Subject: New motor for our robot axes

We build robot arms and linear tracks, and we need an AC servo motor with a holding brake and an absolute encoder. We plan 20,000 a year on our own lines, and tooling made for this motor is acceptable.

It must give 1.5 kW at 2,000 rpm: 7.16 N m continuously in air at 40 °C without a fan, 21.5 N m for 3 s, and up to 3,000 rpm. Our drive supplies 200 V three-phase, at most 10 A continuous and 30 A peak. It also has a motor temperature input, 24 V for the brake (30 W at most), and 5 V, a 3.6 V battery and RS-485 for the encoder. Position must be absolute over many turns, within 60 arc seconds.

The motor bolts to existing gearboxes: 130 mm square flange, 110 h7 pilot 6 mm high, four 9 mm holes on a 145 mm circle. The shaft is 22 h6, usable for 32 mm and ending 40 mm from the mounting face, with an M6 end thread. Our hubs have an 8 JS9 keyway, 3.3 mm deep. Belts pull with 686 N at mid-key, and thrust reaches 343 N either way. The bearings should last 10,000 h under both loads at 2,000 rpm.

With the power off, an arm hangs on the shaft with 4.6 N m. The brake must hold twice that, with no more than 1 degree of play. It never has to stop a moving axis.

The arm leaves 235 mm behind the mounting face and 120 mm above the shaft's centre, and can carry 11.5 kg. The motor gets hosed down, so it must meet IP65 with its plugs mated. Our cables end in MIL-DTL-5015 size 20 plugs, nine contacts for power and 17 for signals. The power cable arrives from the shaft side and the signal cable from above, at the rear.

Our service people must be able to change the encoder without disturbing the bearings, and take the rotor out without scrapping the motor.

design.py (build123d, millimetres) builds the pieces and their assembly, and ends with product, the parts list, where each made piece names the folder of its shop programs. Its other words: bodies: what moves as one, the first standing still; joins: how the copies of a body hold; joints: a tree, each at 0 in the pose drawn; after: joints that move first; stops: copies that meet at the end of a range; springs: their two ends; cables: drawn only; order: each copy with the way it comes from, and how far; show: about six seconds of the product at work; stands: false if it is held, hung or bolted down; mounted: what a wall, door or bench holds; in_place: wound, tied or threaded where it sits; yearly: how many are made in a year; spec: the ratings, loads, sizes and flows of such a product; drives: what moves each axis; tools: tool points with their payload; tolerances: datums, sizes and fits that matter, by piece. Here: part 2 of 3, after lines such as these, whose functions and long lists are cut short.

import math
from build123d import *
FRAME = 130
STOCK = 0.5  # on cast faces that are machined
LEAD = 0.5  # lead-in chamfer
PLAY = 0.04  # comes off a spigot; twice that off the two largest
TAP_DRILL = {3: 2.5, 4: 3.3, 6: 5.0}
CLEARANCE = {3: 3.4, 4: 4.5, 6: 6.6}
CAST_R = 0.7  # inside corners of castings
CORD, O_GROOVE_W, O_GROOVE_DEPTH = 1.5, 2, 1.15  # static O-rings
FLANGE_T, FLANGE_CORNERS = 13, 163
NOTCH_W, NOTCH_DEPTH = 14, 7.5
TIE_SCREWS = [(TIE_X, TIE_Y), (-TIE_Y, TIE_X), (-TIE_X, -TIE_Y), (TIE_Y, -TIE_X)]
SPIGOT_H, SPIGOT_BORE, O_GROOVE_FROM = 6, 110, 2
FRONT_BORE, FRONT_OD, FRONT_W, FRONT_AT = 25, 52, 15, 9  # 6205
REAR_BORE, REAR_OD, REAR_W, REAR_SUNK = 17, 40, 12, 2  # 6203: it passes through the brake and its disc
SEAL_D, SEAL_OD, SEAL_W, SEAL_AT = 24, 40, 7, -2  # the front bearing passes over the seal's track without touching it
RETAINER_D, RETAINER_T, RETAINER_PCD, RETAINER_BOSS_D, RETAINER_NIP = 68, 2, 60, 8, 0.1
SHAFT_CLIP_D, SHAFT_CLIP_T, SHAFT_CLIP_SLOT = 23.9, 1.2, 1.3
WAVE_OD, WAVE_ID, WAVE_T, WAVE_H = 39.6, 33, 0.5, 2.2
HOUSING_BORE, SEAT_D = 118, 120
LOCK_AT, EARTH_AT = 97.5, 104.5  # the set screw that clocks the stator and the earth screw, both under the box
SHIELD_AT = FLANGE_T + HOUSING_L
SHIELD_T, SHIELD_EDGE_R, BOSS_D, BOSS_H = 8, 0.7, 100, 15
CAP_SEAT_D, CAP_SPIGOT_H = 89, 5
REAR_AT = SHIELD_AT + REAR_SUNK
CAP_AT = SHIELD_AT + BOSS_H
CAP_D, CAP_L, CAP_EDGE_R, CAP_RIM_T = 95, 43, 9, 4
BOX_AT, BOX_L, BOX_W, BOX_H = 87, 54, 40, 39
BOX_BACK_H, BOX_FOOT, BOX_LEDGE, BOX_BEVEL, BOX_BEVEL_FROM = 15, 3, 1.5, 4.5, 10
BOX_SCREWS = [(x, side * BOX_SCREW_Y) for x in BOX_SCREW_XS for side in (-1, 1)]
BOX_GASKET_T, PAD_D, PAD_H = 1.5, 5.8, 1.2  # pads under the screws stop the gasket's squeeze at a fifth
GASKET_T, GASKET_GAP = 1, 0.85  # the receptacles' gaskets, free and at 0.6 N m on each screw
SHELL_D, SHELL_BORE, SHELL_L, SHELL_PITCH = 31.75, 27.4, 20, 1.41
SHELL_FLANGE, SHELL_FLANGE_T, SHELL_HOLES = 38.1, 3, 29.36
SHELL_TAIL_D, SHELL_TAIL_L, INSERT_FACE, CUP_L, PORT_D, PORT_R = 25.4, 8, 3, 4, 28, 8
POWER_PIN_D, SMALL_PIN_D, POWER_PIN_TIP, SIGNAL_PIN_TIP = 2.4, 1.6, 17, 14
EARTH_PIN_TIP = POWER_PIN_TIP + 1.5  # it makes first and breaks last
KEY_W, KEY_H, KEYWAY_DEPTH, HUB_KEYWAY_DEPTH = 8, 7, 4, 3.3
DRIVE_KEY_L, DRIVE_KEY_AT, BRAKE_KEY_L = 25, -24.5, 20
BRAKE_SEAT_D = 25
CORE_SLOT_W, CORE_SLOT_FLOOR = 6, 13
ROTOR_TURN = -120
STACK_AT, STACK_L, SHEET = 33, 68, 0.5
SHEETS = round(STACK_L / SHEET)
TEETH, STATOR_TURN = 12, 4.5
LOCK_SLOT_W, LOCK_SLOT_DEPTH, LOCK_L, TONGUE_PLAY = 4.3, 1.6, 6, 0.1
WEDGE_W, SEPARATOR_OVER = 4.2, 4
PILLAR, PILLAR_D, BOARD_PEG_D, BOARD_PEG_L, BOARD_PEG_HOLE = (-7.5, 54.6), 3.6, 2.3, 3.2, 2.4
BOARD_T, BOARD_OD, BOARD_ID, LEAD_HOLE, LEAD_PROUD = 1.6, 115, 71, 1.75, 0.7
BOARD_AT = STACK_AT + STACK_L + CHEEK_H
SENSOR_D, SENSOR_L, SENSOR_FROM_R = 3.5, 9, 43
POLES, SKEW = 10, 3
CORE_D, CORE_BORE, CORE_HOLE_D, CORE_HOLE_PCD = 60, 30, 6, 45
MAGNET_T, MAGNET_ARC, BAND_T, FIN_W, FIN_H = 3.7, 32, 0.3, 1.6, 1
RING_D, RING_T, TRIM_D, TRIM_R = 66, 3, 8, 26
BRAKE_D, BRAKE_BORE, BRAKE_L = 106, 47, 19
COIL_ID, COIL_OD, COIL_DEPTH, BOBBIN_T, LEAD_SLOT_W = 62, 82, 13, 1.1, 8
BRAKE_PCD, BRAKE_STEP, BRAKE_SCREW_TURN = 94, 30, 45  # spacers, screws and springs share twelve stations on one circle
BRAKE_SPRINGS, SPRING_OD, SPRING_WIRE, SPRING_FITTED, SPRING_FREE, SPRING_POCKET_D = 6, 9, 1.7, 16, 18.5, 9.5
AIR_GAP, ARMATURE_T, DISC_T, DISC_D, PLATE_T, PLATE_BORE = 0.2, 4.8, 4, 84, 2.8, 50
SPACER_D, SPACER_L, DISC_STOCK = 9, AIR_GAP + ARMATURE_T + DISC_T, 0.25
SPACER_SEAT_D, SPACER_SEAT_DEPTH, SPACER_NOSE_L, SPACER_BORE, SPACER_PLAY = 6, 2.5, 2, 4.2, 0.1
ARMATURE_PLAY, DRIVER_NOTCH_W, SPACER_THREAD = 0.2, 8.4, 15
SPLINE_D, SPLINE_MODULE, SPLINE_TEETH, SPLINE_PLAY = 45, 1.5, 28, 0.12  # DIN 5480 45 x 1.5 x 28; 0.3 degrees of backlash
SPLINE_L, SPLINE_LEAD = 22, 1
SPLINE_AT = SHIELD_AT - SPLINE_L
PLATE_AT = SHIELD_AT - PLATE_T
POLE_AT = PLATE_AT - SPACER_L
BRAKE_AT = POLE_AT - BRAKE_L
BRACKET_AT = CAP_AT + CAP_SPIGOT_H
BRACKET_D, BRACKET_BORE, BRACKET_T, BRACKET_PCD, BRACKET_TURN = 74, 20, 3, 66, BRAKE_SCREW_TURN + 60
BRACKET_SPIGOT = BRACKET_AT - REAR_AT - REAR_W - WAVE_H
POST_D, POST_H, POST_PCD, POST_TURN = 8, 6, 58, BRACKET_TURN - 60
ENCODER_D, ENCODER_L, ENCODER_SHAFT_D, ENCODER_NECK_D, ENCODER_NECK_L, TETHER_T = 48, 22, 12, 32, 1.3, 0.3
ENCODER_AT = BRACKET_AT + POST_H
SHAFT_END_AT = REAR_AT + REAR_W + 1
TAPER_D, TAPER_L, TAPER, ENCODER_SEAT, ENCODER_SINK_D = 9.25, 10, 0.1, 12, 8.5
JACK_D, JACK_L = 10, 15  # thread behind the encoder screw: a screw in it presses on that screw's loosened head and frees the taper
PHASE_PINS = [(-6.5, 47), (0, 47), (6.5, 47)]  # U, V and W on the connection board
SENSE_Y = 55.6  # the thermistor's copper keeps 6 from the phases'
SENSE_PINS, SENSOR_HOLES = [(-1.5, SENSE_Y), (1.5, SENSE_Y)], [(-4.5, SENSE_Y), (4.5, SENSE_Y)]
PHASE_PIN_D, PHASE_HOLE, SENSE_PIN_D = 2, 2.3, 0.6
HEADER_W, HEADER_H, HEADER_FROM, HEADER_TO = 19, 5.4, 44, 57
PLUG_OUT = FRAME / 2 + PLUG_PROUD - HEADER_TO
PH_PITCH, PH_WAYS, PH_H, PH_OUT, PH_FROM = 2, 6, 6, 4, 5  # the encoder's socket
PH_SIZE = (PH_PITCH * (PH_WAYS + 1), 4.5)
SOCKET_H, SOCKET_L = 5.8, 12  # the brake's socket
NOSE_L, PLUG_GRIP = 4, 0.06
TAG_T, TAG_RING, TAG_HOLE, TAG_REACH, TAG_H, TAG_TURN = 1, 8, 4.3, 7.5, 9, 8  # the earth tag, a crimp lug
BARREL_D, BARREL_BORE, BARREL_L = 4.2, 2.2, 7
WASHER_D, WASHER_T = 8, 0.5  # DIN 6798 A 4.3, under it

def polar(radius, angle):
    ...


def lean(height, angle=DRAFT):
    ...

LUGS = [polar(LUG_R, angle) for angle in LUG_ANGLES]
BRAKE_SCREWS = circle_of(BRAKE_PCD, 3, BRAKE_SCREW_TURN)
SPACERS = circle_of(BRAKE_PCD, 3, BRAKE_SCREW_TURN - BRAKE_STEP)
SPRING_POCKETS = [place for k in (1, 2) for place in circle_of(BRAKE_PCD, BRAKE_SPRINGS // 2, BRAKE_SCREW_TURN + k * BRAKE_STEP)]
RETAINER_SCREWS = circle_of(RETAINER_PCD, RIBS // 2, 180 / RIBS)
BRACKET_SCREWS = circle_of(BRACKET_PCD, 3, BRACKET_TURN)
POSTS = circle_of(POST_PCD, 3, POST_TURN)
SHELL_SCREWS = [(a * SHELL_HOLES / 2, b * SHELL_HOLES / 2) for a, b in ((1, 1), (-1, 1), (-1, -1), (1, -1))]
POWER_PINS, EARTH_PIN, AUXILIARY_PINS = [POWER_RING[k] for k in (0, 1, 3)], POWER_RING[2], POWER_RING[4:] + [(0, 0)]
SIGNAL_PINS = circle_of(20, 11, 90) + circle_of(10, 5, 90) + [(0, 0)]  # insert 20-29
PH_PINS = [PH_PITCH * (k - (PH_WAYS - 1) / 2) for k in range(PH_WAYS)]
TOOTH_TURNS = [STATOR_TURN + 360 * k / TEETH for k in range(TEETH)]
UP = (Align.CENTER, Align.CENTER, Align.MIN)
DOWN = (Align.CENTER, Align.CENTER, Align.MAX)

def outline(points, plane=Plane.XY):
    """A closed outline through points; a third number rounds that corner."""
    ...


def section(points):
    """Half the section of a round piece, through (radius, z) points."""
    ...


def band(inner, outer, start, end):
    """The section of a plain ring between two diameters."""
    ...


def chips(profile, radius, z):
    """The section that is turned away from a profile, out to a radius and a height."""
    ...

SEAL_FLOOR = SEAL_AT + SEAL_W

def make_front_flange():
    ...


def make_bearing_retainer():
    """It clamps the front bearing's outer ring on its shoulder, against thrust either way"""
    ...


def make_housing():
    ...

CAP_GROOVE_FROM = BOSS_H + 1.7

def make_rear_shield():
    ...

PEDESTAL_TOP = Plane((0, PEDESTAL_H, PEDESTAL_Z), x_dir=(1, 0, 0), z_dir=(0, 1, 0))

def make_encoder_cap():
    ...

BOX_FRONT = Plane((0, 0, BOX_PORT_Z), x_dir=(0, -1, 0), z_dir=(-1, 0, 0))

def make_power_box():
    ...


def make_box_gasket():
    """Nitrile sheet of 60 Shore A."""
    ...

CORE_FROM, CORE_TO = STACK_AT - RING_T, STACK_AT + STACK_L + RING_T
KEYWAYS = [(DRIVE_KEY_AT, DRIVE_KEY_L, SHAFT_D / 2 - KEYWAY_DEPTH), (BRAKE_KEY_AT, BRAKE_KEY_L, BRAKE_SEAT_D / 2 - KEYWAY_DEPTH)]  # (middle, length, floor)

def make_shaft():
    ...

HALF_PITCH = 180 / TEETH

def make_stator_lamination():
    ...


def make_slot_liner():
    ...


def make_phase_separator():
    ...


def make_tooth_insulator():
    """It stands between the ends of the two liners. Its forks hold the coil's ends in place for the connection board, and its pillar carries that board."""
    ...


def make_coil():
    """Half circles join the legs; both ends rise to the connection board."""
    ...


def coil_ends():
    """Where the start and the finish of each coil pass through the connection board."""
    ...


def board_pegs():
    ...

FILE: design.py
def make_connection_board():
    with BuildPart() as board:
        with BuildSketch():
            Circle(BOARD_OD / 2)
            Circle(BOARD_ID / 2, mode=Mode.SUBTRACT)
            with Locations(*[end for pair in coil_ends() for end in pair]):
                Circle(LEAD_HOLE / 2, mode=Mode.SUBTRACT)
            with Locations(*board_pegs()):
                Circle(BOARD_PEG_HOLE / 2, mode=Mode.SUBTRACT)
            with Locations(*PHASE_PINS):
                Circle(PHASE_HOLE / 2, mode=Mode.SUBTRACT)
            with Locations(*SENSE_PINS, *SENSOR_HOLES):
                Circle(SENSE_PIN_D / 2 + 0.1, mode=Mode.SUBTRACT)
        extrude(amount=BOARD_T)
    return board.part


def make_thermistor():
    """The bead in its double sleeve, which is the reinforced insulation against the winding."""
    with BuildPart() as thermistor:
        Box(SENSOR_D, SENSOR_L, SENSOR_D, align=(Align.CENTER, Align.MIN, Align.MIN))
        fillet(thermistor.edges(), 1.2)
    return thermistor.part


# Rotor: the keys lie on +Y


def make_rotor_lamination():
    with BuildPart() as lamination:
        with BuildSketch():
            Circle(CORE_D / 2)
            with PolarLocations(CORE_D / 2, POLES, 90 + SKEW / 2):
                RectangleRounded(2 * FIN_H, FIN_W, 0.3)
            with PolarLocations(CORE_HOLE_PCD / 2, POLES // 2, 270 + SKEW / 2):
                Circle(CORE_HOLE_D / 2, mode=Mode.SUBTRACT)
            Circle(CORE_BORE / 2, mode=Mode.SUBTRACT)
            # the poles stand half the skew off the key tab, so that turning the rear half over gives the whole skew
            with Locations((0, CORE_SLOT_FLOOR + 0.2)):
                RectangleRounded(CORE_SLOT_W - 0.2, 3, 0.3, align=(Align.CENTER, Align.MIN))
            with Locations(*[(side * (CORE_SLOT_W / 2 + 0.45), CORE_BORE / 2 - 0.35) for side in (-1, 1)]):
                Circle(0.6, mode=Mode.SUBTRACT)
        extrude(amount=SHEET)
    return lamination.part


def make_magnet():
    with BuildPart() as magnet:
        revolve(Rot(0, 0, -MAGNET_ARC / 2) * band(CORE_D, CORE_D + 2 * MAGNET_T, 0, STACK_L / 2), Axis.Z, MAGNET_ARC)
    return magnet.part


def make_ring(bore, outer, length):
    with BuildPart() as ring:
        revolve(band(bore, outer, 0, length), Axis.Z)
    return ring.part


def make_balance_ring():
    """The finished rotor is balanced in these two rings to G2.5, 21 g mm in all, by drilling; the hole that offsets the key slots is drawn"""
    with BuildPart() as ring:
        revolve(band(CORE_BORE, RING_D, 0, RING_T), Axis.Z)
        chamfer(ring.edges().filter_by(GeomType.CIRCLE).group_by(Axis.Z)[0].sort_by(SortBy.RADIUS)[0], LEAD)
        with Locations((0, -TRIM_R)):
            Hole(TRIM_D / 2)
    return ring.part


# Brake


def notched_disc(*notches):
    """The outline of the brake's body and armature; notches: (width, angle of the first of three)."""
    with BuildSketch() as flat:
        Circle(BRAKE_D / 2)
        for width, turn in notches:
            with PolarLocations(BRAKE_PCD / 2 + width / 2, 3, turn):
                SlotCenterToCenter(width, width, mode=Mode.SUBTRACT)
        fillet([v for v in flat.vertices() if math.hypot(v.X, v.Y) > BRAKE_D / 2 - 0.01 and abs(v.Y) > 1], 2)
        Circle(BRAKE_BORE / 2, mode=Mode.SUBTRACT)
    return flat.sketch


def brake_blank(length):
    """The ring with the coil's groove, the slot for its leads, and the notches through which a driver reaches the brake screws."""
    with BuildPart() as blank:
        extrude(notched_disc((DRIVER_NOTCH_W, BRAKE_SCREW_TURN)), length)
        with BuildSketch(Plane.XY.offset(BRAKE_L - COIL_DEPTH)):
            Circle(COIL_OD / 2)
            Rectangle(LEAD_SLOT_W, BRAKE_D, align=(Align.CENTER, Align.MIN))
            Circle(COIL_ID / 2, mode=Mode.SUBTRACT)
        extrude(amount=length, mode=Mode.SUBTRACT)
    return blank.part


def make_brake_body():
    with BuildPart() as body:
        add(brake_blank(BRAKE_L))
        with Locations(*[(x, y, BRAKE_L) for x, y in SPRING_POCKETS]):
            Hole(SPRING_POCKET_D / 2, SPRING_FITTED - AIR_GAP)
        with Locations(*[(x, y, BRAKE_L) for x, y in SPACERS]):
            Hole(SPACER_SEAT_D / 2, SPACER_SEAT_DEPTH)
            CounterBoreHole(TAP_DRILL[4] / 2, 4 / 2, SPACER_THREAD)
    return body.part


SPACER_NOSE_R = (SPACER_SEAT_D - SPACER_PLAY) / 2
SPACER_FOOT = [(SPACER_NOSE_R - 0.3, -SPACER_NOSE_L), (SPACER_NOSE_R, 0.3 - SPACER_NOSE_L), (SPACER_NOSE_R, 0), (SPACER_D / 2, 0)]
SPACER_TOP = [(r, SPACER_L - z) for r, z in SPACER_FOOT[:-1]] + [(SPACER_D / 2 - 0.3, SPACER_L), (SPACER_D / 2, SPACER_L - 0.3)]


def make_brake_spacer():
    """Its noses stand in the body and in the counter plate, and its shoulders set the air gap."""
    with BuildPart() as spacer:
        revolve(section([(SPACER_BORE / 2, -SPACER_NOSE_L), *SPACER_FOOT, *SPACER_TOP[::-1], (SPACER_BORE / 2, SPACER_L + SPACER_NOSE_L)]), Axis.Z)
    return spacer.part


BOBBIN_ID, BOBBIN_OD, BOBBIN_L = COIL_ID + 0.4, COIL_OD - 0.4, COIL_DEPTH - 0.6


def make_bobbin():
    bore, core, rim, wall = BOBBIN_ID / 2, BOBBIN_ID / 2 + BOBBIN_T + 0.2, BOBBIN_OD / 2, BOBBIN_T
    spool = [(bore, 0), (rim, 0), (rim, wall), (core, wall + 0.15, 0.4), (core, BOBBIN_L - wall - 0.15, 0.4), (rim, BOBBIN_L - wall), (rim, BOBBIN_L), (bore + 0.15, BOBBIN_L)]
    with BuildPart() as bobbin:
        revolve(section(spool), Axis.Z)
    return bobbin.part


def make_brake_winding():
    with BuildPart() as wire:
        core, rim, near, far = BOBBIN_ID / 2 + BOBBIN_T + 0.2, BOBBIN_OD / 2 - 0.2, BOBBIN_T + 0.15, BOBBIN_L - BOBBIN_T - 0.15
        revolve(section([(core, near, 0.4), (rim, near), (rim, far), (core, far, 0.4)]), Axis.Z)
    return wire.part


def make_armature():
    with BuildPart() as armature:
        extrude(notched_disc((SPACER_D + ARMATURE_PLAY, BRAKE_SCREW_TURN - BRAKE_STEP), (DRIVER_NOTCH_W, BRAKE_SCREW_TURN)), ARMATURE_T)
    return armature.part


def make_counter_plate():
    """Its rim is the brake's pilot in the rear shield."""
    with BuildPart() as plate:
        revolve(band(PLATE_BORE, SPIGOT_BORE - 0.3, 0, PLATE_T), Axis.Z)
        with Locations(*BRAKE_SCREWS):
            Hole(CLEARANCE[4] / 2)
        with Locations(*SPACERS):
            Hole(SPACER_SEAT_D / 2)
    return plate.part


SPLINE_TIP_D, SPLINE_ROOT_D, DISC_BORE = (SPLINE_D - share * SPLINE_MODULE for share in (0.2, 2.2, 2))


def spline(outer, inner, play=0):
    """Involute teeth of 30 degrees between two diameters, thinner by play."""
    pitch, pressure = SPLINE_MODULE * SPLINE_TEETH, math.radians(30)
    thickness = SPLINE_MODULE * math.pi / 2 + (SPLINE_D - pitch - 1.1 * SPLINE_MODULE) * math.tan(pressure) - play
    involute = lambda angle: math.tan(angle) - angle
    half = lambda d: math.degrees(thickness / pitch + involute(pressure) - involute(math.acos(pitch * math.cos(pressure) / d)))
    flank, step = (inner, (inner + outer) / 2, outer), 360 / SPLINE_TEETH
    with BuildSketch() as flat:
        with BuildLine():
            for turn in (k * step for k in range(SPLINE_TEETH)):
                rising, falling = ([polar(d / 2, turn + side * half(d)) for d in flank] for side in (-1, 1))
                ThreePointArc(*rising)
                ThreePointArc(rising[-1], polar(outer / 2, turn), falling[-1])
                ThreePointArc(*falling[::-1])
                ThreePointArc(falling[0], polar(inner / 2, turn + step / 2), polar(inner / 2, turn + step - half(inner)))
        make_face()
    return flat.sketch


def disc_blank():
    """As pressed, with stock on both faces and in the bore."""
    thickness, bore = DISC_T + 2 * DISC_STOCK, DISC_BORE / 2 - DISC_STOCK
    with BuildPart() as blank:
        revolve(section([(bore, -DISC_STOCK), (DISC_D / 2, -DISC_STOCK), (DISC_D / 2 - lean(thickness), DISC_T + DISC_STOCK), (bore + lean(thickness), DISC_T + DISC_STOCK)]), Axis.Z)
    return blank.part


def make_friction_disc():
    """Its whole thickness lies on the hub's teeth: 9 MPa at 14 N m if half of them bear."""
    with BuildPart() as disc:
        add(disc_blank())
        split(bisect_by=Plane.XY)
        split(bisect_by=Plane.XY.offset(DISC_T), keep=Keep.BOTTOM)
        extrude(spline(SPLINE_D, DISC_BORE), DISC_T, mode=Mode.SUBTRACT)
    return disc.part


HUB_BORE = [(BRAKE_SEAT_D / 2 + LEAD, 0), (BRAKE_SEAT_D / 2, LEAD), (BRAKE_SEAT_D / 2, SPLINE_L + 0.5)]
HUB_LEAD = [(SPLINE_ROOT_D / 2 - 0.2, SPLINE_L), (SPLINE_TIP_D / 2 + 0.2, SPLINE_L - SPLINE_LEAD)]


def hub_blank():
    """As sintered, with stock in the bore; the keyway is 8 JS9."""
    with BuildPart() as blank:
        with BuildSketch():
            add(spline(SPLINE_TIP_D, SPLINE_ROOT_D, SPLINE_PLAY))
            Circle((BRAKE_SEAT_D - STOCK) / 2, mode=Mode.SUBTRACT)
            RectangleRounded(KEY_W, BRAKE_SEAT_D / 2 + HUB_KEYWAY_DEPTH, 0.3, align=(Align.CENTER, Align.MIN), mode=Mode.SUBTRACT)
        extrude(amount=SPLINE_L)
    return blank.part


def make_brake_hub():
    with BuildPart() as hub:
        add(hub_blank())
        revolve(section([(0, 0), *HUB_BORE, (0, SPLINE_L + 0.5)]), Axis.Z, mode=Mode.SUBTRACT)
        revolve(chips(HUB_LEAD, SPLINE_D, SPLINE_L + 1), Axis.Z, mode=Mode.SUBTRACT)
    return hub.part


# Encoder

BRACKET_SPIGOT_R = (REAR_OD - PLAY) / 2
BRACKET_FRONT = [(WAVE_ID / 2 - 1.5, -BRACKET_SPIGOT), (BRACKET_SPIGOT_R - 0.3, -BRACKET_SPIGOT), (BRACKET_SPIGOT_R, 0.3 - BRACKET_SPIGOT), (BRACKET_SPIGOT_R, 0), (BRACKET_D / 2 + 2, 0)]
PH_PLACE = Plane((0, -ENCODER_D / 2 + PH_H / 2, PH_FROM + PH_SIZE[0] / 2), x_dir=(0, 0, 1), z_dir=(0, -1, 0)).location


def bracket_casting():
    front, spigot, bore = -BRACKET_SPIGOT - STOCK, REAR_OD / 2 + STOCK, WAVE_ID / 2 - 0.5
    dish = [(BRACKET_BORE / 2, 0), (bore - 0.3, 0, 1), (bore, front), (spigot, front), (spigot + 0.2, -STOCK, CAST_R), (BRACKET_D / 2, -STOCK), (BRACKET_D / 2 - 0.2, BRACKET_T), (BRACKET_BORE / 2 + 0.2, BRACKET_T)]
    with BuildPart() as casting:
        revolve(section(dish), Axis.Z)
        with Locations(*[(x, y, BRACKET_T) for x, y in POSTS]):
            Cone(POST_D / 2, POST_D / 2 - 0.2, POST_H + STOCK - BRACKET_T, align=UP)
        fillet([edge for edge in casting.edges().filter_by(GeomType.CIRCLE) if abs(edge.radius - POST_D / 2) < 0.01], CAST_R)
    return casting.part


def make_encoder_bracket():
    """It holds the rear bearing's preload by its own screws, and its posts take the encoder's spring plate."""
    with BuildPart() as bracket:
        add(bracket_casting())
        revolve(chips(BRACKET_FRONT, BRACKET_D, -POST_H), Axis.Z, mode=Mode.SUBTRACT)
        split(bisect_by=Plane.XY.offset(POST_H), keep=Keep.BOTTOM)
        with Locations(*BRACKET_SCREWS):
            Hole(CLEARANCE[3] / 2)
        with Locations(*POSTS):
            Hole(3 / 2)
    return bracket.part


def make_encoder_body():
    """Bought: case, spring plate and socket."""
    bore, neck, rim = ENCODER_SHAFT_D / 2 + PLAY, ENCODER_NECK_D / 2, ENCODER_D / 2
    with BuildPart() as body:
        with BuildSketch():
            Circle(rim)
            with PolarLocations(POST_PCD / 2 - POST_D / 2, len(POSTS), POST_TURN):
                SlotCenterToCenter(POST_D, POST_D)
            with Locations(*POSTS):
                Circle(3.2 / 2, mode=Mode.SUBTRACT)
        extrude(amount=TETHER_T)
        revolve(section([(0, 0), (neck, 0), (neck, ENCODER_NECK_L), (rim, ENCODER_NECK_L), (rim, ENCODER_L, 1.5), (0, ENCODER_L)]), Axis.Z)
        Hole(bore)
        with Locations(PH_PLACE):
            Box(*PH_SIZE, PH_H, align=UP)
        extrude(keyed_nose(*PH_SIZE, Plane(PH_PLACE).offset(PH_H)), -NOSE_L, mode=Mode.SUBTRACT)
    return body.part


def make_encoder_shaft():
    """Bought, with the body; z = 0 is the end of the motor's shaft."""
    end, hole, sink, radius = ENCODER_AT + ENCODER_L - 1 - SHAFT_END_AT, CLEARANCE[4] / 2, ENCODER_SINK_D / 2, ENCODER_SHAFT_D / 2
    taper = [((TAPER_D + TAPER * z) / 2, z) for z in (-TAPER_L, 2)]
    with BuildPart() as shaft:
        revolve(section([(hole, -TAPER_L), *taper, (radius, 2), (radius, end), (JACK_D / 2, end), (JACK_D / 2, end - JACK_L), (sink, end - JACK_L), (sink, ENCODER_SEAT), (hole, ENCODER_SEAT)]), Axis.Z)
    return shaft.part


# Bought pieces


def make_cap_screw(thread, length):
    """ISO 4762."""
    head, key = {3: (5.5, 2.5), 4: (7, 3), 6: (10, 5)}[thread]
    tip, edge = 0.12 * thread, 0.1 * thread
    with BuildPart() as screw:
        revolve(section([(0, -length), (thread / 2 - tip, -length), (thread / 2, tip - length), (thread / 2, 0), (head / 2, 0), (head / 2, thread - edge), (head / 2 - edge, thread), (0, thread)]), Axis.Z)
        with BuildSketch(Plane.XY.offset(thread)):
            RegularPolygon(key / 2, 6, major_radius=False)
        extrude(amount=-0.55 * thread, mode=Mode.SUBTRACT)
    return screw.part


def make_pan_screw(thread, length):
    """ISO 7045."""
    head, height = {3: (5.6, 2.4), 4: (8, 3.1)}[thread]
    tip = 0.12 * thread
    with BuildPart() as screw:
        revolve(section([(0, -length), (thread / 2 - tip, -length), (thread / 2, tip - length), (thread / 2, 0), (head / 2, 0), (head / 2, height, 0.54 * height), (0, height)]), Axis.Z)
        with BuildSketch(Plane.XY.offset(height)):
            Rectangle(head / 2, head / 8)
            Rectangle(head / 8, head / 2)
        extrude(amount=-0.54 * height, mode=Mode.SUBTRACT)
    return screw.part


def make_set_screw():
    """ISO 4026 M4."""
    with BuildPart() as screw:
        revolve(section([(0, -LOCK_L), (1.55, -LOCK_L), (2, 0.45 - LOCK_L), (2, 0), (0, 0)]), Axis.Z)
        with BuildSketch():
            RegularPolygon(1, 6, major_radius=False)
        extrude(amount=-2.3, mode=Mode.SUBTRACT)
    return screw.part


def make_inner_ring(bore, outer, width):
    high = (outer - bore) / 2
    with BuildPart() as ring:
        revolve(section([(bore / 2, 0, 1), (bore / 2 + 0.32 * high, 0), (bore / 2 + 0.32 * high, width), (bore / 2, width, 1)]), Axis.Z)
        with Locations((0, 0, width / 2)):
            Torus((bore + high) / 2, 0.29 * high + 0.03, mode=Mode.SUBTRACT)
    return ring.part


def make_outer_ring(bore, outer, width):
    high = (outer - bore) / 2
    seal, rim = bore / 2 + 0.34 * high, outer / 2 - 0.26 * high
    with BuildPart() as ring:
        revolve(section([(seal, 0.4), (rim, 0.4), (rim, 0), (outer / 2, 0, 1), (outer / 2, width, 1), (rim, width), (rim, width - 0.4), (seal, width - 0.4)]), Axis.Z)
        with Locations((0, 0, width / 2)):
            Torus((bore + high) / 2, 0.29 * high)
    return ring.part


def make_shaft_seal():
    """Its spring side is +Z; it is fitted turned over, so that the main lip faces the load."""
    shaft, room, width = SEAL_D / 2, (SEAL_OD - SEAL_D) / 2, SEAL_W
    ring = [(0.93, 0), (1, 0.1), (1, 0.9), (0.93, 1), (0.76, 1), (0.72, 0.95), (0.72, 0.28)]
    lip = [(0.3, 0.28), (0.25, 0.42), (0.3, 0.56), (0.3, 0.76), (0.36, 0.8), (0.36, 0.88), (0.3, 0.95), (0.23, 0.95), (0, 0.72), (0.205, 0.28)]
    second_lip = [(0.21, 0.18), (0, 0.1), (0, 0.04), (0.22, 0)]
    with BuildPart() as seal:
        revolve(section([(shaft + a * room, b * width) for a, b in ring] + [(shaft + a * width, b * width) for a, b in lip + second_lip]), Axis.Z)
        with Locations((0, 0, 0.66 * width)):
            Torus(shaft + 0.34 * width, 0.07 * width)
    return seal.part


def make_o_ring(bore):
    with BuildPart() as ring:
        Torus((bore + CORD) / 2, CORD / 2)
    return ring.part


def make_wave_washer():
    wave = (WAVE_H - WAVE_T) / 2
    rim = lambda diameter: Edge.make_spline([(*polar(diameter / 2, a), wave + polar(wave, 3 * a)[0]) for a in range(0, 360, 10)], periodic=True)
    with BuildPart() as washer:
        extrude(Face.make_surface_from_curves(rim(WAVE_ID), rim(WAVE_OD)), amount=WAVE_T, dir=(0, 0, 1))
    return washer.part


def make_shaft_circlip():
    inner, width, lug, gap, hole = SHAFT_CLIP_D / 2, 3, 4.4, 4.2, 2
    with BuildPart() as clip:
        with BuildSketch():
            with Locations((0, 0.2 * width)):
                Circle(inner + 0.8 * width)
            Rectangle(gap + 4 * hole, inner + lug, align=(Align.CENTER, Align.MAX))
            Circle(inner + lug, mode=Mode.INTERSECT)
            Circle(inner, mode=Mode.SUBTRACT)
            Rectangle(gap, inner + 2 * lug, align=(Align.CENTER, Align.MAX), mode=Mode.SUBTRACT)
            with Locations(*[(side * (gap / 2 + hole), -inner - 1.8) for side in (-1, 1)]):
                Circle(hole / 2, mode=Mode.SUBTRACT)
        extrude(amount=SHAFT_CLIP_T)
    return clip.part


def make_key(length):
    with BuildPart() as key:
        with BuildSketch():
            SlotOverall(length, KEY_W)
        extrude(amount=KEY_H)
        chamfer(key.edges().filter_by(Plane.XY), 0.3)
    return key.part


def make_receptacle(pins):
    """Shell and insert; the flange's back is z = 0 and the mouth opens to +Z. pins: (diameter, places)."""
    major, root = SHELL_D / 2, SHELL_D / 2 - 0.35
    crests = [SHELL_FLANGE_T + 2 + k * SHELL_PITCH for k in range(10)]
    thread = [p for z in crests for p in ((major, z), (root, z + 0.35), (major, z + 0.7))]
    shell = [(0, -SHELL_TAIL_L), (SHELL_TAIL_D / 2, -SHELL_TAIL_L), (SHELL_TAIL_D / 2, 0), (major, 0), *thread, (major, SHELL_L - 1), (major - 1, SHELL_L), (SHELL_BORE / 2, SHELL_L), (SHELL_BORE / 2, INSERT_FACE), (0, INSERT_FACE)]
    with BuildPart() as receptacle:
        with BuildSketch():
            RectangleRounded(SHELL_FLANGE, SHELL_FLANGE, 3)
            with Locations(*SHELL_SCREWS):
                Circle(3.2 / 2, mode=Mode.SUBTRACT)
        extrude(amount=SHELL_FLANGE_T)
        revolve(section(shell), Axis.Z)
        with Locations((0, SHELL_BORE / 2, INSERT_FACE)):
            Box(2.2, 2.4, SHELL_L - INSERT_FACE - 2, align=UP)  # polarising key
        for diameter, places in pins:
            with Locations(*places):
                Hole(diameter / 2)
    return receptacle.part


def make_contact(diameter, tip):
    radius, end = diameter / 2, -SHELL_TAIL_L - CUP_L
    with BuildPart() as contact:
        revolve(section([(0, end), (radius + 0.3, end), (radius + 0.3, -SHELL_TAIL_L), (radius, -SHELL_TAIL_L), (radius, tip, 0.8 * radius), (0, tip)]), Axis.Z)
    return contact.part


def make_flange_gasket():
    with BuildPart() as gasket:
        with BuildSketch():
            RectangleRounded(SHELL_FLANGE, SHELL_FLANGE, 3)
            Circle(PORT_D / 2, mode=Mode.SUBTRACT)
            with Locations(*SHELL_SCREWS):
                Circle(CLEARANCE[3] / 2, mode=Mode.SUBTRACT)
        extrude(amount=GASKET_T)
    return gasket.part


def make_socket(width, height, length, pins=()):
    """A keyed socket that opens to +Z; pins: (diameter, place of the pin's root, its length)."""
    with BuildPart() as socket:
        Box(width, height, length, align=UP)
        extrude(keyed_nose(width, height, Plane.XY.offset(length)), -NOSE_L, mode=Mode.SUBTRACT)
        for diameter, place, reach in pins:
            with Locations(place):
                Cylinder(diameter / 2, reach, align=DOWN)
    return socket.part


def keyed_nose(width, height, plane):
    x, y = width / 2 - 0.7, height / 2 - 0.7
    return outline([(-x, -y), (x, -y), (x, y - 1), (x - 1, y), (-x, y)], plane)


def make_plug(width, height, length):
    """The plug for such a socket; its shoulder is z = 0."""
    with BuildPart() as plug:
        Box(width, height - 0.6, length, align=UP)
        extrude(keyed_nose(width + PLUG_GRIP, height + PLUG_GRIP, Plane.XY), -NOSE_L)
    return plug.part


def make_earth_tag():
    """A copper tube, pressed flat for the screw and bent up; the lead is crimped in its barrel."""
    with BuildPart() as tag:
        with BuildSketch():
            with Locations((TAG_REACH / 2, 0)):
                SlotCenterToCenter(TAG_REACH, BARREL_D + 1)
            Circle(TAG_RING / 2)
            Circle(TAG_HOLE / 2, mode=Mode.SUBTRACT)
        extrude(amount=TAG_T)
        with Locations((TAG_REACH, 0, TAG_H)):
            Cylinder(BARREL_D / 2, TAG_H, align=DOWN)
            Cylinder(BARREL_BORE / 2, BARREL_L, align=DOWN, mode=Mode.SUBTRACT)
    return tag.part


def make_toothed_washer():
    """Pressed flat."""
    with BuildPart() as washer:
        with BuildSketch():
            Circle(WASHER_D / 2)
            Circle(TAG_HOLE / 2, mode=Mode.SUBTRACT)
            with PolarLocations(WASHER_D / 2, 11):
                Rectangle(2, 0.3, mode=Mode.SUBTRACT)
        extrude(amount=WASHER_T)
    return washer.part


# Places

MOTOR = Pos(0, 0, FRAME / 2) * Plane.YZ.location
FLIP = Rot(0, 180, 0)
UPRIGHT = Rot(-90, 0, 0)  # turns a piece's Z to the motor's Y


def at(z, x=0, y=0):
    return MOTOR * Pos(x, y, z)


def on_rotor(z):
    return at(z) * Rot(0, 0, ROTOR_TURN)


def on_tooth(turn, z):
    return at(STACK_AT + z) * Rot(0, 0, turn)


def in_keyway(middle, floor):
    return on_rotor(middle) * Plane((0, floor, 0), x_dir=(0, 0, 1), z_dir=(0, 1, 0)).location


BOX_PLACE = Pos(BOX_AT, 0, FRAME + PAD_H)
PORTS = [BOX_PLACE * BOX_FRONT.location, at(CAP_AT) * PEDESTAL_TOP.location]
POWER_PORT, SIGNAL_PORT = (port * Pos(0, 0, GASKET_GAP) for port in PORTS)
HEADER_PLACE = at(BOARD_AT + BOARD_T + HEADER_H / 2, y=HEADER_FROM) * UPRIGHT
PHASE_PLUG_PLACE = HEADER_PLACE * Pos(0, 0, HEADER_TO - HEADER_FROM)
SOCKET_PLACE = at(POLE_AT - COIL_DEPTH + SOCKET_H / 2, y=HEADER_TO - SOCKET_L) * UPRIGHT
BRAKE_PLUG_PLACE = SOCKET_PLACE * Pos(0, 0, SOCKET_L)
ENCODER_PLUG_PLACE = at(ENCODER_AT) * PH_PLACE * Pos(0, 0, PH_H)
EARTH_PLACE = Pos(EARTH_AT, 0, FRAME + WASHER_T) * Rot(0, 0, TAG_TURN)
SENSOR_PLACE = on_tooth(STATOR_TURN - HALF_PITCH, STACK_L + SEPARATOR_OVER) * Pos(0, SENSOR_FROM_R)  # between the first coils of W and U

if __name__ == "__main__":
    stator_sheet, rotor_sheet, insulator, liner, coil, magnet = make_stator_lamination(), make_rotor_lamination(), make_tooth_insulator(), make_slot_liner(), make_coil(), make_magnet()
    separator, balance_ring, frame_ring, flange_gasket = make_phase_separator(), make_balance_ring(), make_o_ring(SEAT_D - 2 * CORD), make_flange_gasket()
    spring, spacer = make_ring(SPRING_OD - 2 * SPRING_WIRE, SPRING_OD, SPRING_FITTED), make_brake_spacer()
    front_screw, rear_screw, cap_screw = make_cap_screw(6, 16), make_cap_screw(6, 20), make_cap_screw(4, 10)
    spacer_screw, tether_screw, pan_screw = make_pan_screw(4, 25), make_pan_screw(3, 6), make_pan_screw(3, 8)
    power_contact, signal_contact = make_contact(POWER_PIN_D, POWER_PIN_TIP), make_contact(SMALL_PIN_D, SIGNAL_PIN_TIP)
    tail = BOARD_T + LEAD_PROUD
    header_pins = [(d, Pos(x, HEADER_H / 2, y - HEADER_FROM) * Rot(90, 0, 0), tail) for d, places in ((PHASE_PIN_D, PHASE_PINS), (SENSE_PIN_D, SENSE_PINS)) for x, y in places]
    sheet_places = [on_rotor(STACK_AT + k * SHEET) if 2 * k < SHEETS else on_rotor(STACK_AT + (k + 1) * SHEET) * FLIP for k in range(SHEETS)]
    magnet_places = [on_rotor(STACK_AT + row * STACK_L / 2) * Rot(0, 0, 90 + SKEW * (0.5 - row) + 360 * (k + 0.5) / POLES) for row in (0, 1) for k in range(POLES)]
    assembly = Compound(children=[
        at(0) * make_front_flange(),  # Front flange-1
        at(FLANGE_T) * make_housing(),  # Housing-1
        at(SHIELD_AT) * make_rear_shield(),  # Rear shield-1
        at(CAP_AT) * make_encoder_cap(),  # Encoder cap-1
        BOX_PLACE * make_power_box(),  # Power box-1
        Pos(BOX_AT, 0, FRAME) * make_box_gasket(),  # Box gasket-1
        *[on_tooth(turn, k * SHEET) * stator_sheet for turn in TOOTH_TURNS for k in range(SHEETS)],  # Stator lamination
        *[place * liner for turn in TOOTH_TURNS for place in (on_tooth(turn, 0), on_tooth(turn, STACK_L) * FLIP)],  # Slot liner
        *[place * insulator for turn in TOOTH_TURNS for place in (on_tooth(turn, 0) * FLIP, on_tooth(turn, STACK_L))],  # Tooth insulator
        *[on_tooth(turn, 0) * coil for turn in TOOTH_TURNS],  # Coil
        *[on_tooth(turn - HALF_PITCH, 0) * separator for turn in TOOTH_TURNS],  # Phase separator
        at(BOARD_AT) * make_connection_board(),  # Connection board-1
        SENSOR_PLACE * make_thermistor(),  # Thermistor-1
        HEADER_PLACE * make_socket(HEADER_W, HEADER_H, HEADER_TO - HEADER_FROM, header_pins),  # Phase header-1
        PHASE_PLUG_PLACE * make_plug(HEADER_W, HEADER_H, PLUG_OUT),  # Phase plug-1
        on_rotor(0) * make_shaft(),  # Shaft-1
        in_keyway(KEYWAYS[0][0], KEYWAYS[0][2]) * make_key(DRIVE_KEY_L),  # Drive key-1
        in_keyway(KEYWAYS[1][0], KEYWAYS[1][2]) * make_key(BRAKE_KEY_L),  # Brake key-1
        *[place * rotor_sheet for place in sheet_places],  # Rotor lamination
        *[place * magnet for place in magnet_places],  # Magnet
        on_rotor(STACK_AT) * make_ring(CORE_D + 2 * MAGNET_T, CORE_D + 2 * (MAGNET_T + BAND_T), STACK_L),  # Retaining band-1
        *[on_rotor(z) * balance_ring for z in (CORE_FROM, STACK_AT + STACK_L)],  # Balance ring
        on_rotor(FRONT_AT) * make_inner_ring(FRONT_BORE, FRONT_OD, FRONT_W),  # Front bearing inner ring-1
        at(FRONT_AT) * make_outer_ring(FRONT_BORE, FRONT_OD, FRONT_W),  # Front bearing outer ring-1
        on_rotor(REAR_AT) * make_inner_ring(REAR_BORE, REAR_OD, REAR_W),  # Rear bearing inner ring-1
        at(REAR_AT) * make_outer_ring(REAR_BORE, REAR_OD, REAR_W),  # Rear bearing outer ring-1

        at(FRONT_AT + FRONT_W) * make_bearing_retainer(),  # Bearing retainer-1
        on_rotor(FRONT_AT - SHAFT_CLIP_T) * make_shaft_circlip(),  # Shaft circlip-1
        at(REAR_AT + REAR_W) * make_wave_washer(),  # Wave washer-1
        at(SEAL_FLOOR) * FLIP * make_shaft_seal(),  # Shaft seal-1
        *[at(z) * frame_ring for z in (FLANGE_T + O_GROOVE_FROM + O_GROOVE_W / 2, SHIELD_AT - O_GROOVE_FROM - O_GROOVE_W / 2)],  # Frame O-ring
        at(SHIELD_AT + CAP_GROOVE_FROM + O_GROOVE_W / 2) * make_o_ring(CAP_SEAT_D - 2 * CORD),  # Cap O-ring-1
        at(BRAKE_AT) * make_brake_body(),  # Brake body-1
        at(POLE_AT - COIL_DEPTH) * make_bobbin(),  # Brake bobbin-1
        at(POLE_AT - COIL_DEPTH) * make_brake_winding(),  # Brake winding-1
        SOCKET_PLACE * make_socket(LEAD_SLOT_W - 0.3, SOCKET_H, SOCKET_L),  # Brake socket-1
        BRAKE_PLUG_PLACE * make_plug(LEAD_SLOT_W - 0.3, SOCKET_H, PLUG_OUT),  # Brake plug-1
        *[at(POLE_AT + AIR_GAP - SPRING_FITTED, x, y) * spring for x, y in SPRING_POCKETS],  # Brake spring
        at(POLE_AT + AIR_GAP) * make_armature(),  # Armature-1
        *[at(POLE_AT, x, y) * spacer for x, y in SPACERS],  # Brake spacer
        on_rotor(PLATE_AT - DISC_T) * make_friction_disc(),  # Friction disc-1
        at(PLATE_AT) * make_counter_plate(),  # Counter plate-1
        on_rotor(SPLINE_AT) * make_brake_hub(),  # Brake hub-1
        at(BRACKET_AT) * make_encoder_bracket(),  # Encoder bracket-1
        at(ENCODER_AT) * make_encoder_body(),  # Encoder body-1
        on_rotor(SHAFT_END_AT) * make_encoder_shaft(),  # Encoder shaft-1
        ENCODER_PLUG_PLACE * make_plug(*PH_SIZE, PH_OUT),  # Encoder plug-1
        POWER_PORT * make_receptacle([(POWER_PIN_D, [*POWER_PINS, EARTH_PIN, *AUXILIARY_PINS])]),  # Power receptacle-1
        *[POWER_PORT * Pos(x, y) * power_contact for x, y in POWER_PINS],  # Phase contact
        POWER_PORT * Pos(*EARTH_PIN) * make_contact(POWER_PIN_D, EARTH_PIN_TIP),  # Earth contact-1
        *[POWER_PORT * Pos(x, y) * power_contact for x, y in AUXILIARY_PINS],  # Auxiliary contact
        SIGNAL_PORT * make_receptacle([(SMALL_PIN_D, SIGNAL_PINS)]),  # Signal receptacle-1
        *[SIGNAL_PORT * Pos(x, y) * signal_contact for x, y in SIGNAL_PINS],  # Signal contact
        *[port * flange_gasket for port in PORTS],  # Receptacle gasket
        EARTH_PLACE * make_earth_tag(),  # Earth tag-1
        EARTH_PLACE * Pos(0, 0, -WASHER_T) * make_toothed_washer(),  # Earth washer-1
        EARTH_PLACE * Pos(0, 0, TAG_T) * make_pan_screw(4, 8),  # Earth screw-1
        at(LOCK_AT, y=SEAT_D / 2 - LOCK_SLOT_DEPTH + LOCK_L) * UPRIGHT * make_set_screw(),  # Stator screw-1
        *[at(NOTCH_DEPTH, x, y) * FLIP * front_screw for x, y in TIE_SCREWS],  # Flange screw
        *[at(SHIELD_AT + SHIELD_T, x, y) * rear_screw for x, y in TIE_SCREWS],  # Shield screw
        *[at(CAP_AT + CAP_RIM_T, x, y) * cap_screw for x, y in LUGS],  # Cap screw
        *[at(PLATE_AT, x, y) * FLIP * cap_screw for x, y in BRAKE_SCREWS],  # Brake screw
        *[at(SHIELD_AT, x, y) * spacer_screw for x, y in SPACERS],  # Spacer screw
        *[at(FRONT_AT + FRONT_W + RETAINER_T, x, y) * pan_screw for x, y in RETAINER_SCREWS],  # Retainer screw
        *[BOX_PLACE * Pos(x, y, BOX_FOOT) * pan_screw for x, y in BOX_SCREWS],  # Box screw
        *[port * Pos(x, y, SHELL_FLANGE_T) * pan_screw for port in (POWER_PORT, SIGNAL_PORT) for x, y in SHELL_SCREWS],  # Receptacle screw
        *[at(BRACKET_AT + BRACKET_T, x, y) * pan_screw for x, y in BRACKET_SCREWS],  # Bracket screw
        *[at(ENCODER_AT + TETHER_T, x, y) * tether_screw for x, y in POSTS],  # Tether screw
        on_rotor(SHAFT_END_AT + ENCODER_SEAT) * make_cap_screw(4, 30),  # Encoder screw-1
    ])


AFT, FORE, ABOVE, BELOW = [1, 0, 0], [-1, 0, 0], [0, 0, 1], [0, 0, -1]


def spot(place, x=0, y=0, z=0):
    return [round(v, 2) for v in (place * Pos(x, y, z)).position]


def across(turn):
    """The direction, square to the axis, that lies so many degrees from the motor's X."""
    return [0, *(round(v, 4) for v in polar(1, turn))]


def copies(name, count, first=1):
    return [f"{name}-{k}" for k in range(first, first + count)]


def put(names, way=None, travel=0):
    step = {"put": [names] if isinstance(names, str) else names}
    return {**step, "from": way, "travel": travel} if way else step


def group(name, *steps):
    return {"group": name, "steps": list(steps)}


def lead(diameter, colour, *through):
    return {"d": diameter, "finish": f"{colour} plastic", "through": [["frame", point, way] for point, way in through]}


def cup(port, contact):
    return spot(port, *contact, -SHELL_TAIL_L - CUP_L)


# The leads in the box are 70 to 90 long, so that it lifts 55 mm, or lies on its side by its seat, while plugs and earth screw are fitted.
POWER_LEAD_D, SMALL_LEAD_D = 2, 1.1  # 1.5 and 0.35 mm2 in thin-wall ETFE
LOOP_FROM, LOOP_TOP, LOOP_R, SMALL_LOOP_R, PHASE_LANES, EARTH_LANE = BOX_AT + 15, FRAME + 35, 6.2, 4.5, (-5.55, -1.05, 5.55), 1.05


def power_lead(colour, start, rise, lane, contact):
    """It rises at x = rise and makes one loop at y = lane, then passes itself on its way to the contact."""
    end, arch, r = cup(POWER_PORT, contact), (rise - LOOP_FROM) / 2, LOOP_R
    level, middle = LOOP_TOP - arch, end[2] - r
    over = [([rise, lane, start[2] + 11], ABOVE), ([rise, lane, level], ABOVE), ([rise - arch, lane, LOOP_TOP], FORE), ([LOOP_FROM, lane, level], BELOW)]
    under = [([LOOP_FROM, lane, middle], BELOW), ([LOOP_FROM + r, lane, middle - r], AFT), ([LOOP_FROM + 2 * r, lane, middle], ABOVE), ([LOOP_FROM + r, *end[1:]], FORE)]
    return lead(POWER_LEAD_D, colour, (start, ABOVE), *over, *under, (end, FORE))


def sense_lead(side, contact):
    """It arches over the phase plug's end and hangs in the bay beside it."""
    (x, y, z), end, r = spot(PHASE_PLUG_PLACE, side * 3.25, -1.7, PLUG_OUT), cup(POWER_PORT, contact), SMALL_LOOP_R
    aft, bay, high = x + 2, y + side * 2 * r, z + 11
    arch = [([aft, y, high], ABOVE), ([aft, y + side * r, high + r], [0, side, 0]), ([aft, bay, high], BELOW), ([aft, bay, z - 1], BELOW)]
    bight = [([aft - 3.5, bay, z - 4.5], FORE), ([aft - 7, bay - side, z - 1], ABOVE), ([aft - 12, end[1] + side * 0.5, end[2]], FORE)]
    return lead(SMALL_LEAD_D, "blue", ([x, y, z], ABOVE), *arch, *bight, (end, FORE))


def brake_lead(side, contact):
    """It makes a loop in the bay beside its plug, and runs forward between the phases."""
    (x, y, z), end, r = spot(BRAKE_PLUG_PLACE, side * 1.25, 0, PLUG_OUT), cup(POWER_PORT, contact), LOOP_R
    bay, lane = y + side * 2 * r, side * 4.6
    arch = [([x, y, z + 4], ABOVE), ([x - 1, y + side * r, z + 4 + r], [0, side, 0]), ([x - 3, bay, z + 4], BELOW), ([x - 4, bay, z - 1], BELOW)]
    bight = [([x - 5.5, (bay + lane) / 2, z - 1 - SMALL_LOOP_R], [0, -side, 0]), ([x - 6.5, lane, z - 1], ABOVE), ([x - 10.5, lane, end[2]], FORE), ([x - 12.5, lane, end[2]], FORE), ([x - 19, *end[1:]], FORE)]
    return lead(SMALL_LEAD_D, "yellow", ([x, y, z], ABOVE), *arch, *bight, (end, FORE))


def sensor_lead(side, hole):
    """From the thermistor out between two cheeks, and up into the connection board."""
    start, outside = (spot(SENSOR_PLACE, 0, y, SENSOR_D / 2 + side * 0.6) for y in (SENSOR_L, SENSOR_L + 1))
    out, behind = across(90 + STATOR_TURN - HALF_PITCH), spot(at(STACK_AT + STACK_L + SEPARATOR_OVER + SENSOR_D / 2 + side * 0.6), hole[0] + 2.5, SENSE_Y + 0.8)
    return lead(0.8, "blue", (start, out), (outside, out), (behind, [0, -1, 0]), (spot(at(BOARD_AT), *hole), AFT))


def signal_lead(colour, pin, contact):
    """It runs half round the encoder, so that the cap comes 80 mm off before it is unplugged."""
    (x, y, z), end, bend = spot(ENCODER_PLUG_PLACE, pin, 0, PH_OUT), cup(SIGNAL_PORT, contact), SMALL_LOOP_R
    radius = FRAME / 2 - z + bend
    arc = [(spot(at(x), *polar(radius, angle)), across(angle + 90)) for angle in (-75, -15, 40)]
    return lead(SMALL_LEAD_D, colour, ([x, y, z], BELOW), *arc, ([end[0], end[1], end[2] - 10], ABOVE), (end, ABOVE))


def segment(k):
    """The copies of one tooth: its sheets, liners, insulators and coil."""
    return copies("Stator lamination", SHEETS, k * SHEETS + 1), copies("Slot liner", 2, 2 * k + 1), copies("Tooth insulator", 2, 2 * k + 1), f"Coil-{k + 1}"


def segment_joins(k):
    """Sheets are bonded by their varnish; the impregnating resin bonds coil, liners, insulators, separator and board to each other and to the stack."""
    sheets, liners, insulators, wire = segment(k)
    bonded = [*zip(sheets, sheets[1:]), (insulators[0], sheets[0]), (insulators[1], sheets[-1]), (insulators[1], "Connection board-1")]
    bonded += [(film, other) for film in liners for other in (sheets[0], wire)] + [(f"Phase separator-{k + 1}", liners[0])]
    return [[a, b, "glue"] for a, b in bonded] + [[wire, "Connection board-1", "solder"]]


def segment_steps(k):
    """The wire is wound under tension on the insulated tooth, and its ends are laid in the forks and stripped."""
    sheets, liners, insulators, wire = segment(k)
    return group(f"segment {k + 1}", put(sheets[0]), *[put(sheet, AFT, 2) for sheet in sheets[1:]],
                 put(liners[0], across(TOOTH_TURNS[k]), 15), put(liners[1], across(TOOTH_TURNS[k] + 180), 15),
                 put(insulators[0], FORE, 10), put(insulators[1], AFT, 10), {"put": [wire], "in_place": "wound"})


def made(name, material, finish, **more):
    return {name: {"folder": name.lower().replace(" ", "_"), "material": material, "finish": finish, **more}}


def bought(name, what, material, finish, grams, **more):
    return {name: {"bought": what, "material": material, "finish": finish, "grams": grams, **more}}


def screw(name, size):
    return {name: {"bought": size, "finish": "blackened steel"}}


def fit(diameter, z, size):
    """The limits of a round face, on its size as drawn."""
    return {"at": [diameter / 2, 0, z], "size": size}


def thickness(radius, height, limit):
    """The limits of a face above the one on which its piece lies."""
    return {"datums": [[radius, 0, 0]], "features": [{"at": [radius, 0, height], "place": limit}]}


ROTOR_SHEETS, MAGNETS = copies("Rotor lamination", SHEETS), copies("Magnet", 2 * POLES)
FIRST_SHEETS = copies("Stator lamination", TEETH * SHEETS)[::SHEETS]
POWER_UNIT = ["Power receptacle-1", *copies("Phase contact", len(POWER_PINS)), "Earth contact-1", *copies("Auxiliary contact", len(AUXILIARY_PINS))]
SIGNAL_UNIT = ["Signal receptacle-1", *copies("Signal contact", len(SIGNAL_PINS))]
LOCKED = {
    "Housing-1": [*copies("Flange screw", 4), *copies("Shield screw", 4), *copies("Box screw", 4), "Stator screw-1"],
    "Rear shield-1": [*copies("Brake screw", 3), *copies("Bracket screw", 3), *copies("Cap screw", 4)],
    "Power box-1": copies("Receptacle screw", 4),
    "Encoder cap-1": copies("Receptacle screw", 4, 5),
    "Front flange-1": copies("Retainer screw", 4),
    "Brake body-1": copies("Spacer screw", 3),
    "Encoder bracket-1": copies("Tether screw", 3),
    "Shaft-1": ["Encoder screw-1"],
}
POWER_NAME = "box receptacle 3102, shell size 20, insert 20A9, 9 x 23 A, 250 V, earth contact leading"
SIGNAL_NAME = "box receptacle MS3102A20-29P, 17 contacts"
ENCODER_NAME = "optical absolute encoder 48 mm, 23 bit, 16 bit of turns on battery, accurate to 50 arcsec, RS-485 at 2.5 Mbit/s, 5 V 125 mA, taper shaft 9.25 with M10 jacking thread"
BLACK = "#1b181b paint"

product = {
    "name": "AC servo motor, 130 mm flange, 1.5 kW, with holding brake and absolute encoder",
    "yearly": 20000,
    "pieces": {
        **made("Front flange", "aluminium A380", "machined aluminium"),
        **made("Housing", "aluminium 6063-T6", BLACK),
        **made("Rear shield", "aluminium A380", BLACK),
        **made("Encoder cap", "aluminium A380", BLACK),
        **made("Power box", "aluminium A380", BLACK),
        **made("Box gasket", "rubber NBR", "black rubber"),
        **made("Stator lamination", "electrical steel M400-50A", "steel"),
        **made("Slot liner", "PET", "#f2eee0 plastic"),
        **made("Phase separator", "PET", "#f2eee0 plastic"),
        **made("Tooth insulator", "PBT-GF30 V0", "#e6dcc0 plastic"),
        **made("Coil", "copper", "copper", flexible=True),  # the wire bends as it is wound on its tooth, and is stiff once impregnated
        **made("Connection board", "FR4", "green"),
        **made("Shaft", "steel C45", "bright steel"),
        **made("Rotor lamination", "electrical steel M400-50A", "steel"),
        **made("Balance ring", "brass C260", "brass"),
        **made("Bearing retainer", "steel DC01", "zinc steel"),
        **made("Brake body", "sintered steel", "steel"),
        **made("Brake bobbin", "PBT-GF30 V0", "#e6dcc0 plastic"),
        **made("Brake spring", "spring steel", "steel"),
        **made("Brake spacer", "free-cutting steel 11SMnPb30", "bright steel"),
        **made("Armature", "mild steel S235", "steel"),
        **made("Friction disc", "bakelite", "#5a4030 plastic"),
        **made("Counter plate", "mild steel S235", "steel"),
        **made("Brake hub", "sintered steel", "steel"),
        **made("Encoder bracket", "aluminium A380", "aluminium"),
        **bought("Magnet", "arc magnet N38SH, R30 x R33.7 x 32 deg x 34, magnetised radially", "neodymium magnet", "nickel", 16.8),
        **bought("Retaining band", "glass-fibre banding tape with epoxy, wound 0.3 thick", "glass fibre", "#d8cf9a plastic", 8),
        **bought("Encoder body", ENCODER_NAME, "aluminium", "aluminium", 70),
        **bought("Encoder shaft", ENCODER_NAME, "stainless steel", "bright steel", 16),
        **bought("Brake winding", "enamelled copper wire 0.335 mm, 590 turns, 24 V 22 W", "copper", "copper", 106),
        **bought("Thermistor", "winding thermistor NTC 10 k, 200 C, double sleeved, reinforced insulation 4 kV, PTFE leads", "epoxy", "#2a50a0 plastic", 0.3),
        **bought("Phase header", "keyed right-angle board header, 3 x 30 A and 2 signal contacts, 300 V", "PA6-GF30 V0", "#e0b020 plastic", 2.5),
        **bought("Phase plug", "keyed cable plug with long grip, 3 x 30 A and 2 signal contacts, 300 V", "PA6-GF30 V0", "#e0b020 plastic", 3.5),
        # the brake's connector sits in the brake's body, which runs hotter than the frame
        **bought("Brake socket", "keyed socket, 2 ways, 2.5 pitch, 3 A, rated to 130 C", "PA6-GF30 V0", "white plastic", 0.6),
        **bought("Brake plug", "keyed cable plug with long grip, 2 ways, 2.5 pitch, 3 A, rated to 130 C", "PA6-GF30 V0", "white plastic", 0.8),
        **bought("Encoder plug", "keyed cable plug JST PH, 6 ways, 2 A", "PA6 V0", "white plastic", 0.4),
        **bought("Power receptacle", POWER_NAME, "aluminium, rubber insert", "#24261f paint", 32),
        **bought("Phase contact", POWER_NAME, "brass", "silver", 1.1),
        **bought("Earth contact", POWER_NAME, "brass", "silver", 1.2),
        **bought("Auxiliary contact", POWER_NAME, "brass", "silver", 1.1),
        **bought("Signal receptacle", SIGNAL_NAME, "aluminium, rubber insert", "#24261f paint", 32),
        **bought("Signal contact", SIGNAL_NAME, "brass", "silver", 0.5),
        **bought("Receptacle gasket", "flange gasket for a size 20 receptacle, 1 mm", "rubber NBR", "black rubber", 1),
        **bought("Earth tag", "crimp ring terminal, bare, 1.5 mm2, M4, angled 90 deg", "copper, tinned", "tin", 1.3),
        **bought("Earth washer", "serrated lock washer DIN 6798 A 4.3 x 8 x 0.5", "spring steel", "zinc steel", 0.13),
        **bought("Shaft seal", "rotary shaft seal 24 x 40 x 7, type AS, FKM", "rubber FKM", "black rubber", 12),
        **bought("Shaft circlip", "shaft circlip DIN 471 25 x 1.2, groove 23.9 x 1.3", "spring steel", "blackened spring steel", 1.8, flexible=True),
        **bought("Wave washer", "wave spring washer for bearing 6203, 39.6 x 33 x 0.5, free height 3.5, 90 N at 2.2", "spring steel", "bright steel", 1.5, flexible=True),
        **bought("Drive key", "parallel key DIN6885 A 8 x 7 x 25, steel C45", "steel C45", "bright steel", 10.2),
        **bought("Brake key", "parallel key DIN6885 A 8 x 7 x 20, steel C45", "steel C45", "bright steel", 8),
        "Front bearing inner ring": {"bought": "BEARING 6205"},
        "Front bearing outer ring": {"bought": "BEARING 6205"},
        "Rear bearing inner ring": {"bought": "BEARING 6203"},
        "Rear bearing outer ring": {"bought": "BEARING 6203"},
        "Frame O-ring": {"bought": "ORING 117x1.5"},
        "Cap O-ring": {"bought": "ORING 86x1.5"},
        **screw("Flange screw", "ISO4762 M6x16"),
        **screw("Shield screw", "ISO4762 M6x20"),
        **screw("Cap screw", "ISO4762 M4x10"),
        **screw("Brake screw", "ISO4762 M4x10"),
        **screw("Spacer screw", "ISO7045 M4x25"),
        **screw("Retainer screw", "ISO7045 M3x8"),
        **screw("Encoder screw", "ISO4762 M4x30"),
        **screw("Box screw", "ISO7045 M3x8"),
        **screw("Receptacle screw", "ISO7045 M3x8"),
        **screw("Bracket screw", "ISO7045 M3x8"),
        **screw("Tether screw", "ISO7045 M3x6"),
        **screw("Stator screw", "ISO4026 M4x6"),
        "Earth screw": {"bought": "ISO7045 M4x8"},
    },
    # the friction disc turns with the rotor but floats along its hub
    "bodies": {
        "frame": ["Housing-1"],
        "rotor": ["Shaft-1", "Drive key-1", "Brake key-1", *ROTOR_SHEETS, *MAGNETS, "Retaining band-1", *copies("Balance ring", 2), "Front bearing inner ring-1", "Rear bearing inner ring-1",
                  "Shaft circlip-1", "Brake hub-1", "Friction disc-1", "Encoder shaft-1", "Encoder screw-1"],
        "armature": ["Armature-1"],
    },
    "joins": [
        *[join for k in range(TEETH) for join in segment_joins(k)],
        *[[a, b, "weld"] for a, b in zip(FIRST_SHEETS, FIRST_SHEETS[1:] + FIRST_SHEETS[:1])],
        [f"Stator lamination-{SHEETS}", "Housing-1", "press"],
        [f"Stator lamination-{SHEETS // 2}", "Housing-1", "glue"],
        *[[a, b, "glue"] for a, b in zip(ROTOR_SHEETS, ROTOR_SHEETS[1:])],
        [ROTOR_SHEETS[0], "Shaft-1", "press"],
        *[[name, ROTOR_SHEETS[0 if k < POLES else -1], "glue"] for k, name in enumerate(MAGNETS)],
        ["Retaining band-1", MAGNETS[0], "glue"],
        *[[name, "Shaft-1", "press"] for name in ("Front bearing inner ring-1", "Rear bearing inner ring-1", "Drive key-1", "Brake key-1", "Brake hub-1", *copies("Balance ring", 2))],
        # these screws have a medium thread locker, which a key undoes
        *[[name, seat, "glue"] for seat, names in LOCKED.items() for name in names],
        ["Shaft seal-1", "Front flange-1", "press"],
        ["Thermistor-1", "Phase separator-1", "glue"],  # the impregnating resin beds it between the heads of two coils
        ["Phase header-1", "Connection board-1", "solder"],
        ["Phase plug-1", "Phase header-1", "press"],
        ["Brake plug-1", "Brake socket-1", "press"],
        ["Encoder plug-1", "Encoder body-1", "press"],
        ["Brake winding-1", "Brake bobbin-1", "linked"],
        ["Brake bobbin-1", "Brake body-1", "glue"],
        ["Brake socket-1", "Brake body-1", "glue"],
    ],
    "joints": [
        {"name": "shaft", "type": "hinge", "on": "frame", "moves": "rotor", "at": spot(at(FRONT_AT + FRONT_W / 2)), "axis": AFT, "after": {"brake": AIR_GAP}},
        {"name": "brake", "type": "slide", "on": "frame", "moves": "armature", "at": spot(at(POLE_AT + AIR_GAP)), "axis": FORE, "range": [0, AIR_GAP]},
    ],
    "stops": [{"joint": "brake", "at": AIR_GAP, "between": ["Armature-1", "Brake body-1"]}, {"joint": "brake", "at": 0, "between": ["Armature-1", "Friction disc-1"]}],
    "springs": [{"copy": f"Brake spring-{k + 1}", "from": ["frame", spot(at(POLE_AT + AIR_GAP - SPRING_FITTED), x, y)], "to": ["armature", spot(at(POLE_AT + AIR_GAP), x, y)]} for k, (x, y) in enumerate(SPRING_POCKETS)],
    # 92 turns a phase give 0.86 N m/A: 7.16 N m at 8.3 A, and 21.5 N m for 3 s at 26 A.
    # The brake's springs press with 600 N and hold 14 N m, three times a hanging load of 4.6 N m, within 0.6 degrees. Its magnet pulls 780 N when hot, at 21.6 V and a gap of 0.25.
    "drives": [{"joint": "shaft", "by": ["Coil-1", "Magnet-1"], "rated": 7.16, "peak": 21.5, "speed": 18000, "brake": True}],
    "tools": [{"on": "Shaft-1", "at": spot(at(DRIVE_KEY_AT)), "payload_kg": 70}],
    # Supply rails, all from the servo drive in its cabinet, which also holds the fuses, the overload and stop circuits, the brake relay and its suppressor:
    #   U, V, W: 200 V three-phase, 8.3 A rated, 26 A peak; power receptacle, three 1.5 mm2 leads, phase plug, connection board, coils, star point.
    #   Earth: power receptacle, its leading 23 A contact, one 1.5 mm2 lead, crimped tag and toothed washer on bare metal of the housing.
    #   Brake: 24 V, 0.9 A; power receptacle, two leads, brake plug and socket, winding. Without current it holds.
    #   Thermistor: to the drive's temperature input; power receptacle, two leads, phase plug, connection board, the sensor's own two leads.
    #   Encoder: 5 V, 125 mA, a 3.6 V battery pair and an RS-485 pair at 2.5 Mbit/s; signal receptacle, six leads, encoder plug, encoder.
    "cables": [
        *[power_lead(colour, start := spot(PHASE_PLUG_PLACE, x, 0, PLUG_OUT), start[0], lane, contact) for colour, (x, _), lane, contact in zip(("red", "white", "black"), PHASE_PINS, PHASE_LANES, POWER_PINS)],
        power_lead("green", spot(EARTH_PLACE, TAG_REACH, 0, TAG_H), LOOP_FROM + 2 * LOOP_R + 2.2, EARTH_LANE, EARTH_PIN),
        *[sense_lead(side, AUXILIARY_PINS[k]) for side, k in ((1, 0), (-1, 3))],
        *[brake_lead(side, AUXILIARY_PINS[k]) for side, k in ((1, 1), (-1, 2))],
        *[sensor_lead(side, hole) for side, hole in zip((-1, 1), SENSOR_HOLES)],
        *[lead(0.8, "yellow", (spot(SOCKET_PLACE, x, 0, BOBBIN_OD / 2 - 0.3 - HEADER_TO + SOCKET_L), ABOVE), (spot(SOCKET_PLACE, x), ABOVE)) for x in (-1.25, 1.25)],
        *[signal_lead(colour, pin, SIGNAL_PINS[k]) for colour, pin, k in zip(("red", "black", "blue", "purple", "orange", "brown"), PH_PINS, (0, 10, 9, 8, 7, 6))],
    ],
    "order": [
        put("Housing-1"),
        *[segment_steps(k) for k in range(TEETH)],
        group("connection board", put("Connection board-1"), put("Phase header-1", AFT, 10)),
        # the ring is closed and welded on a mandrel; once its board is soldered it is impregnated and baked, and the heated housing is shrunk on
        group("stator", put("@segment 1"), *[put(f"@segment {k + 1}", AFT, 105) for k in range(1, TEETH)], put(copies("Phase separator", TEETH), AFT, 95),
              put("Thermistor-1", AFT, 15), put("@connection board", AFT, 20)),
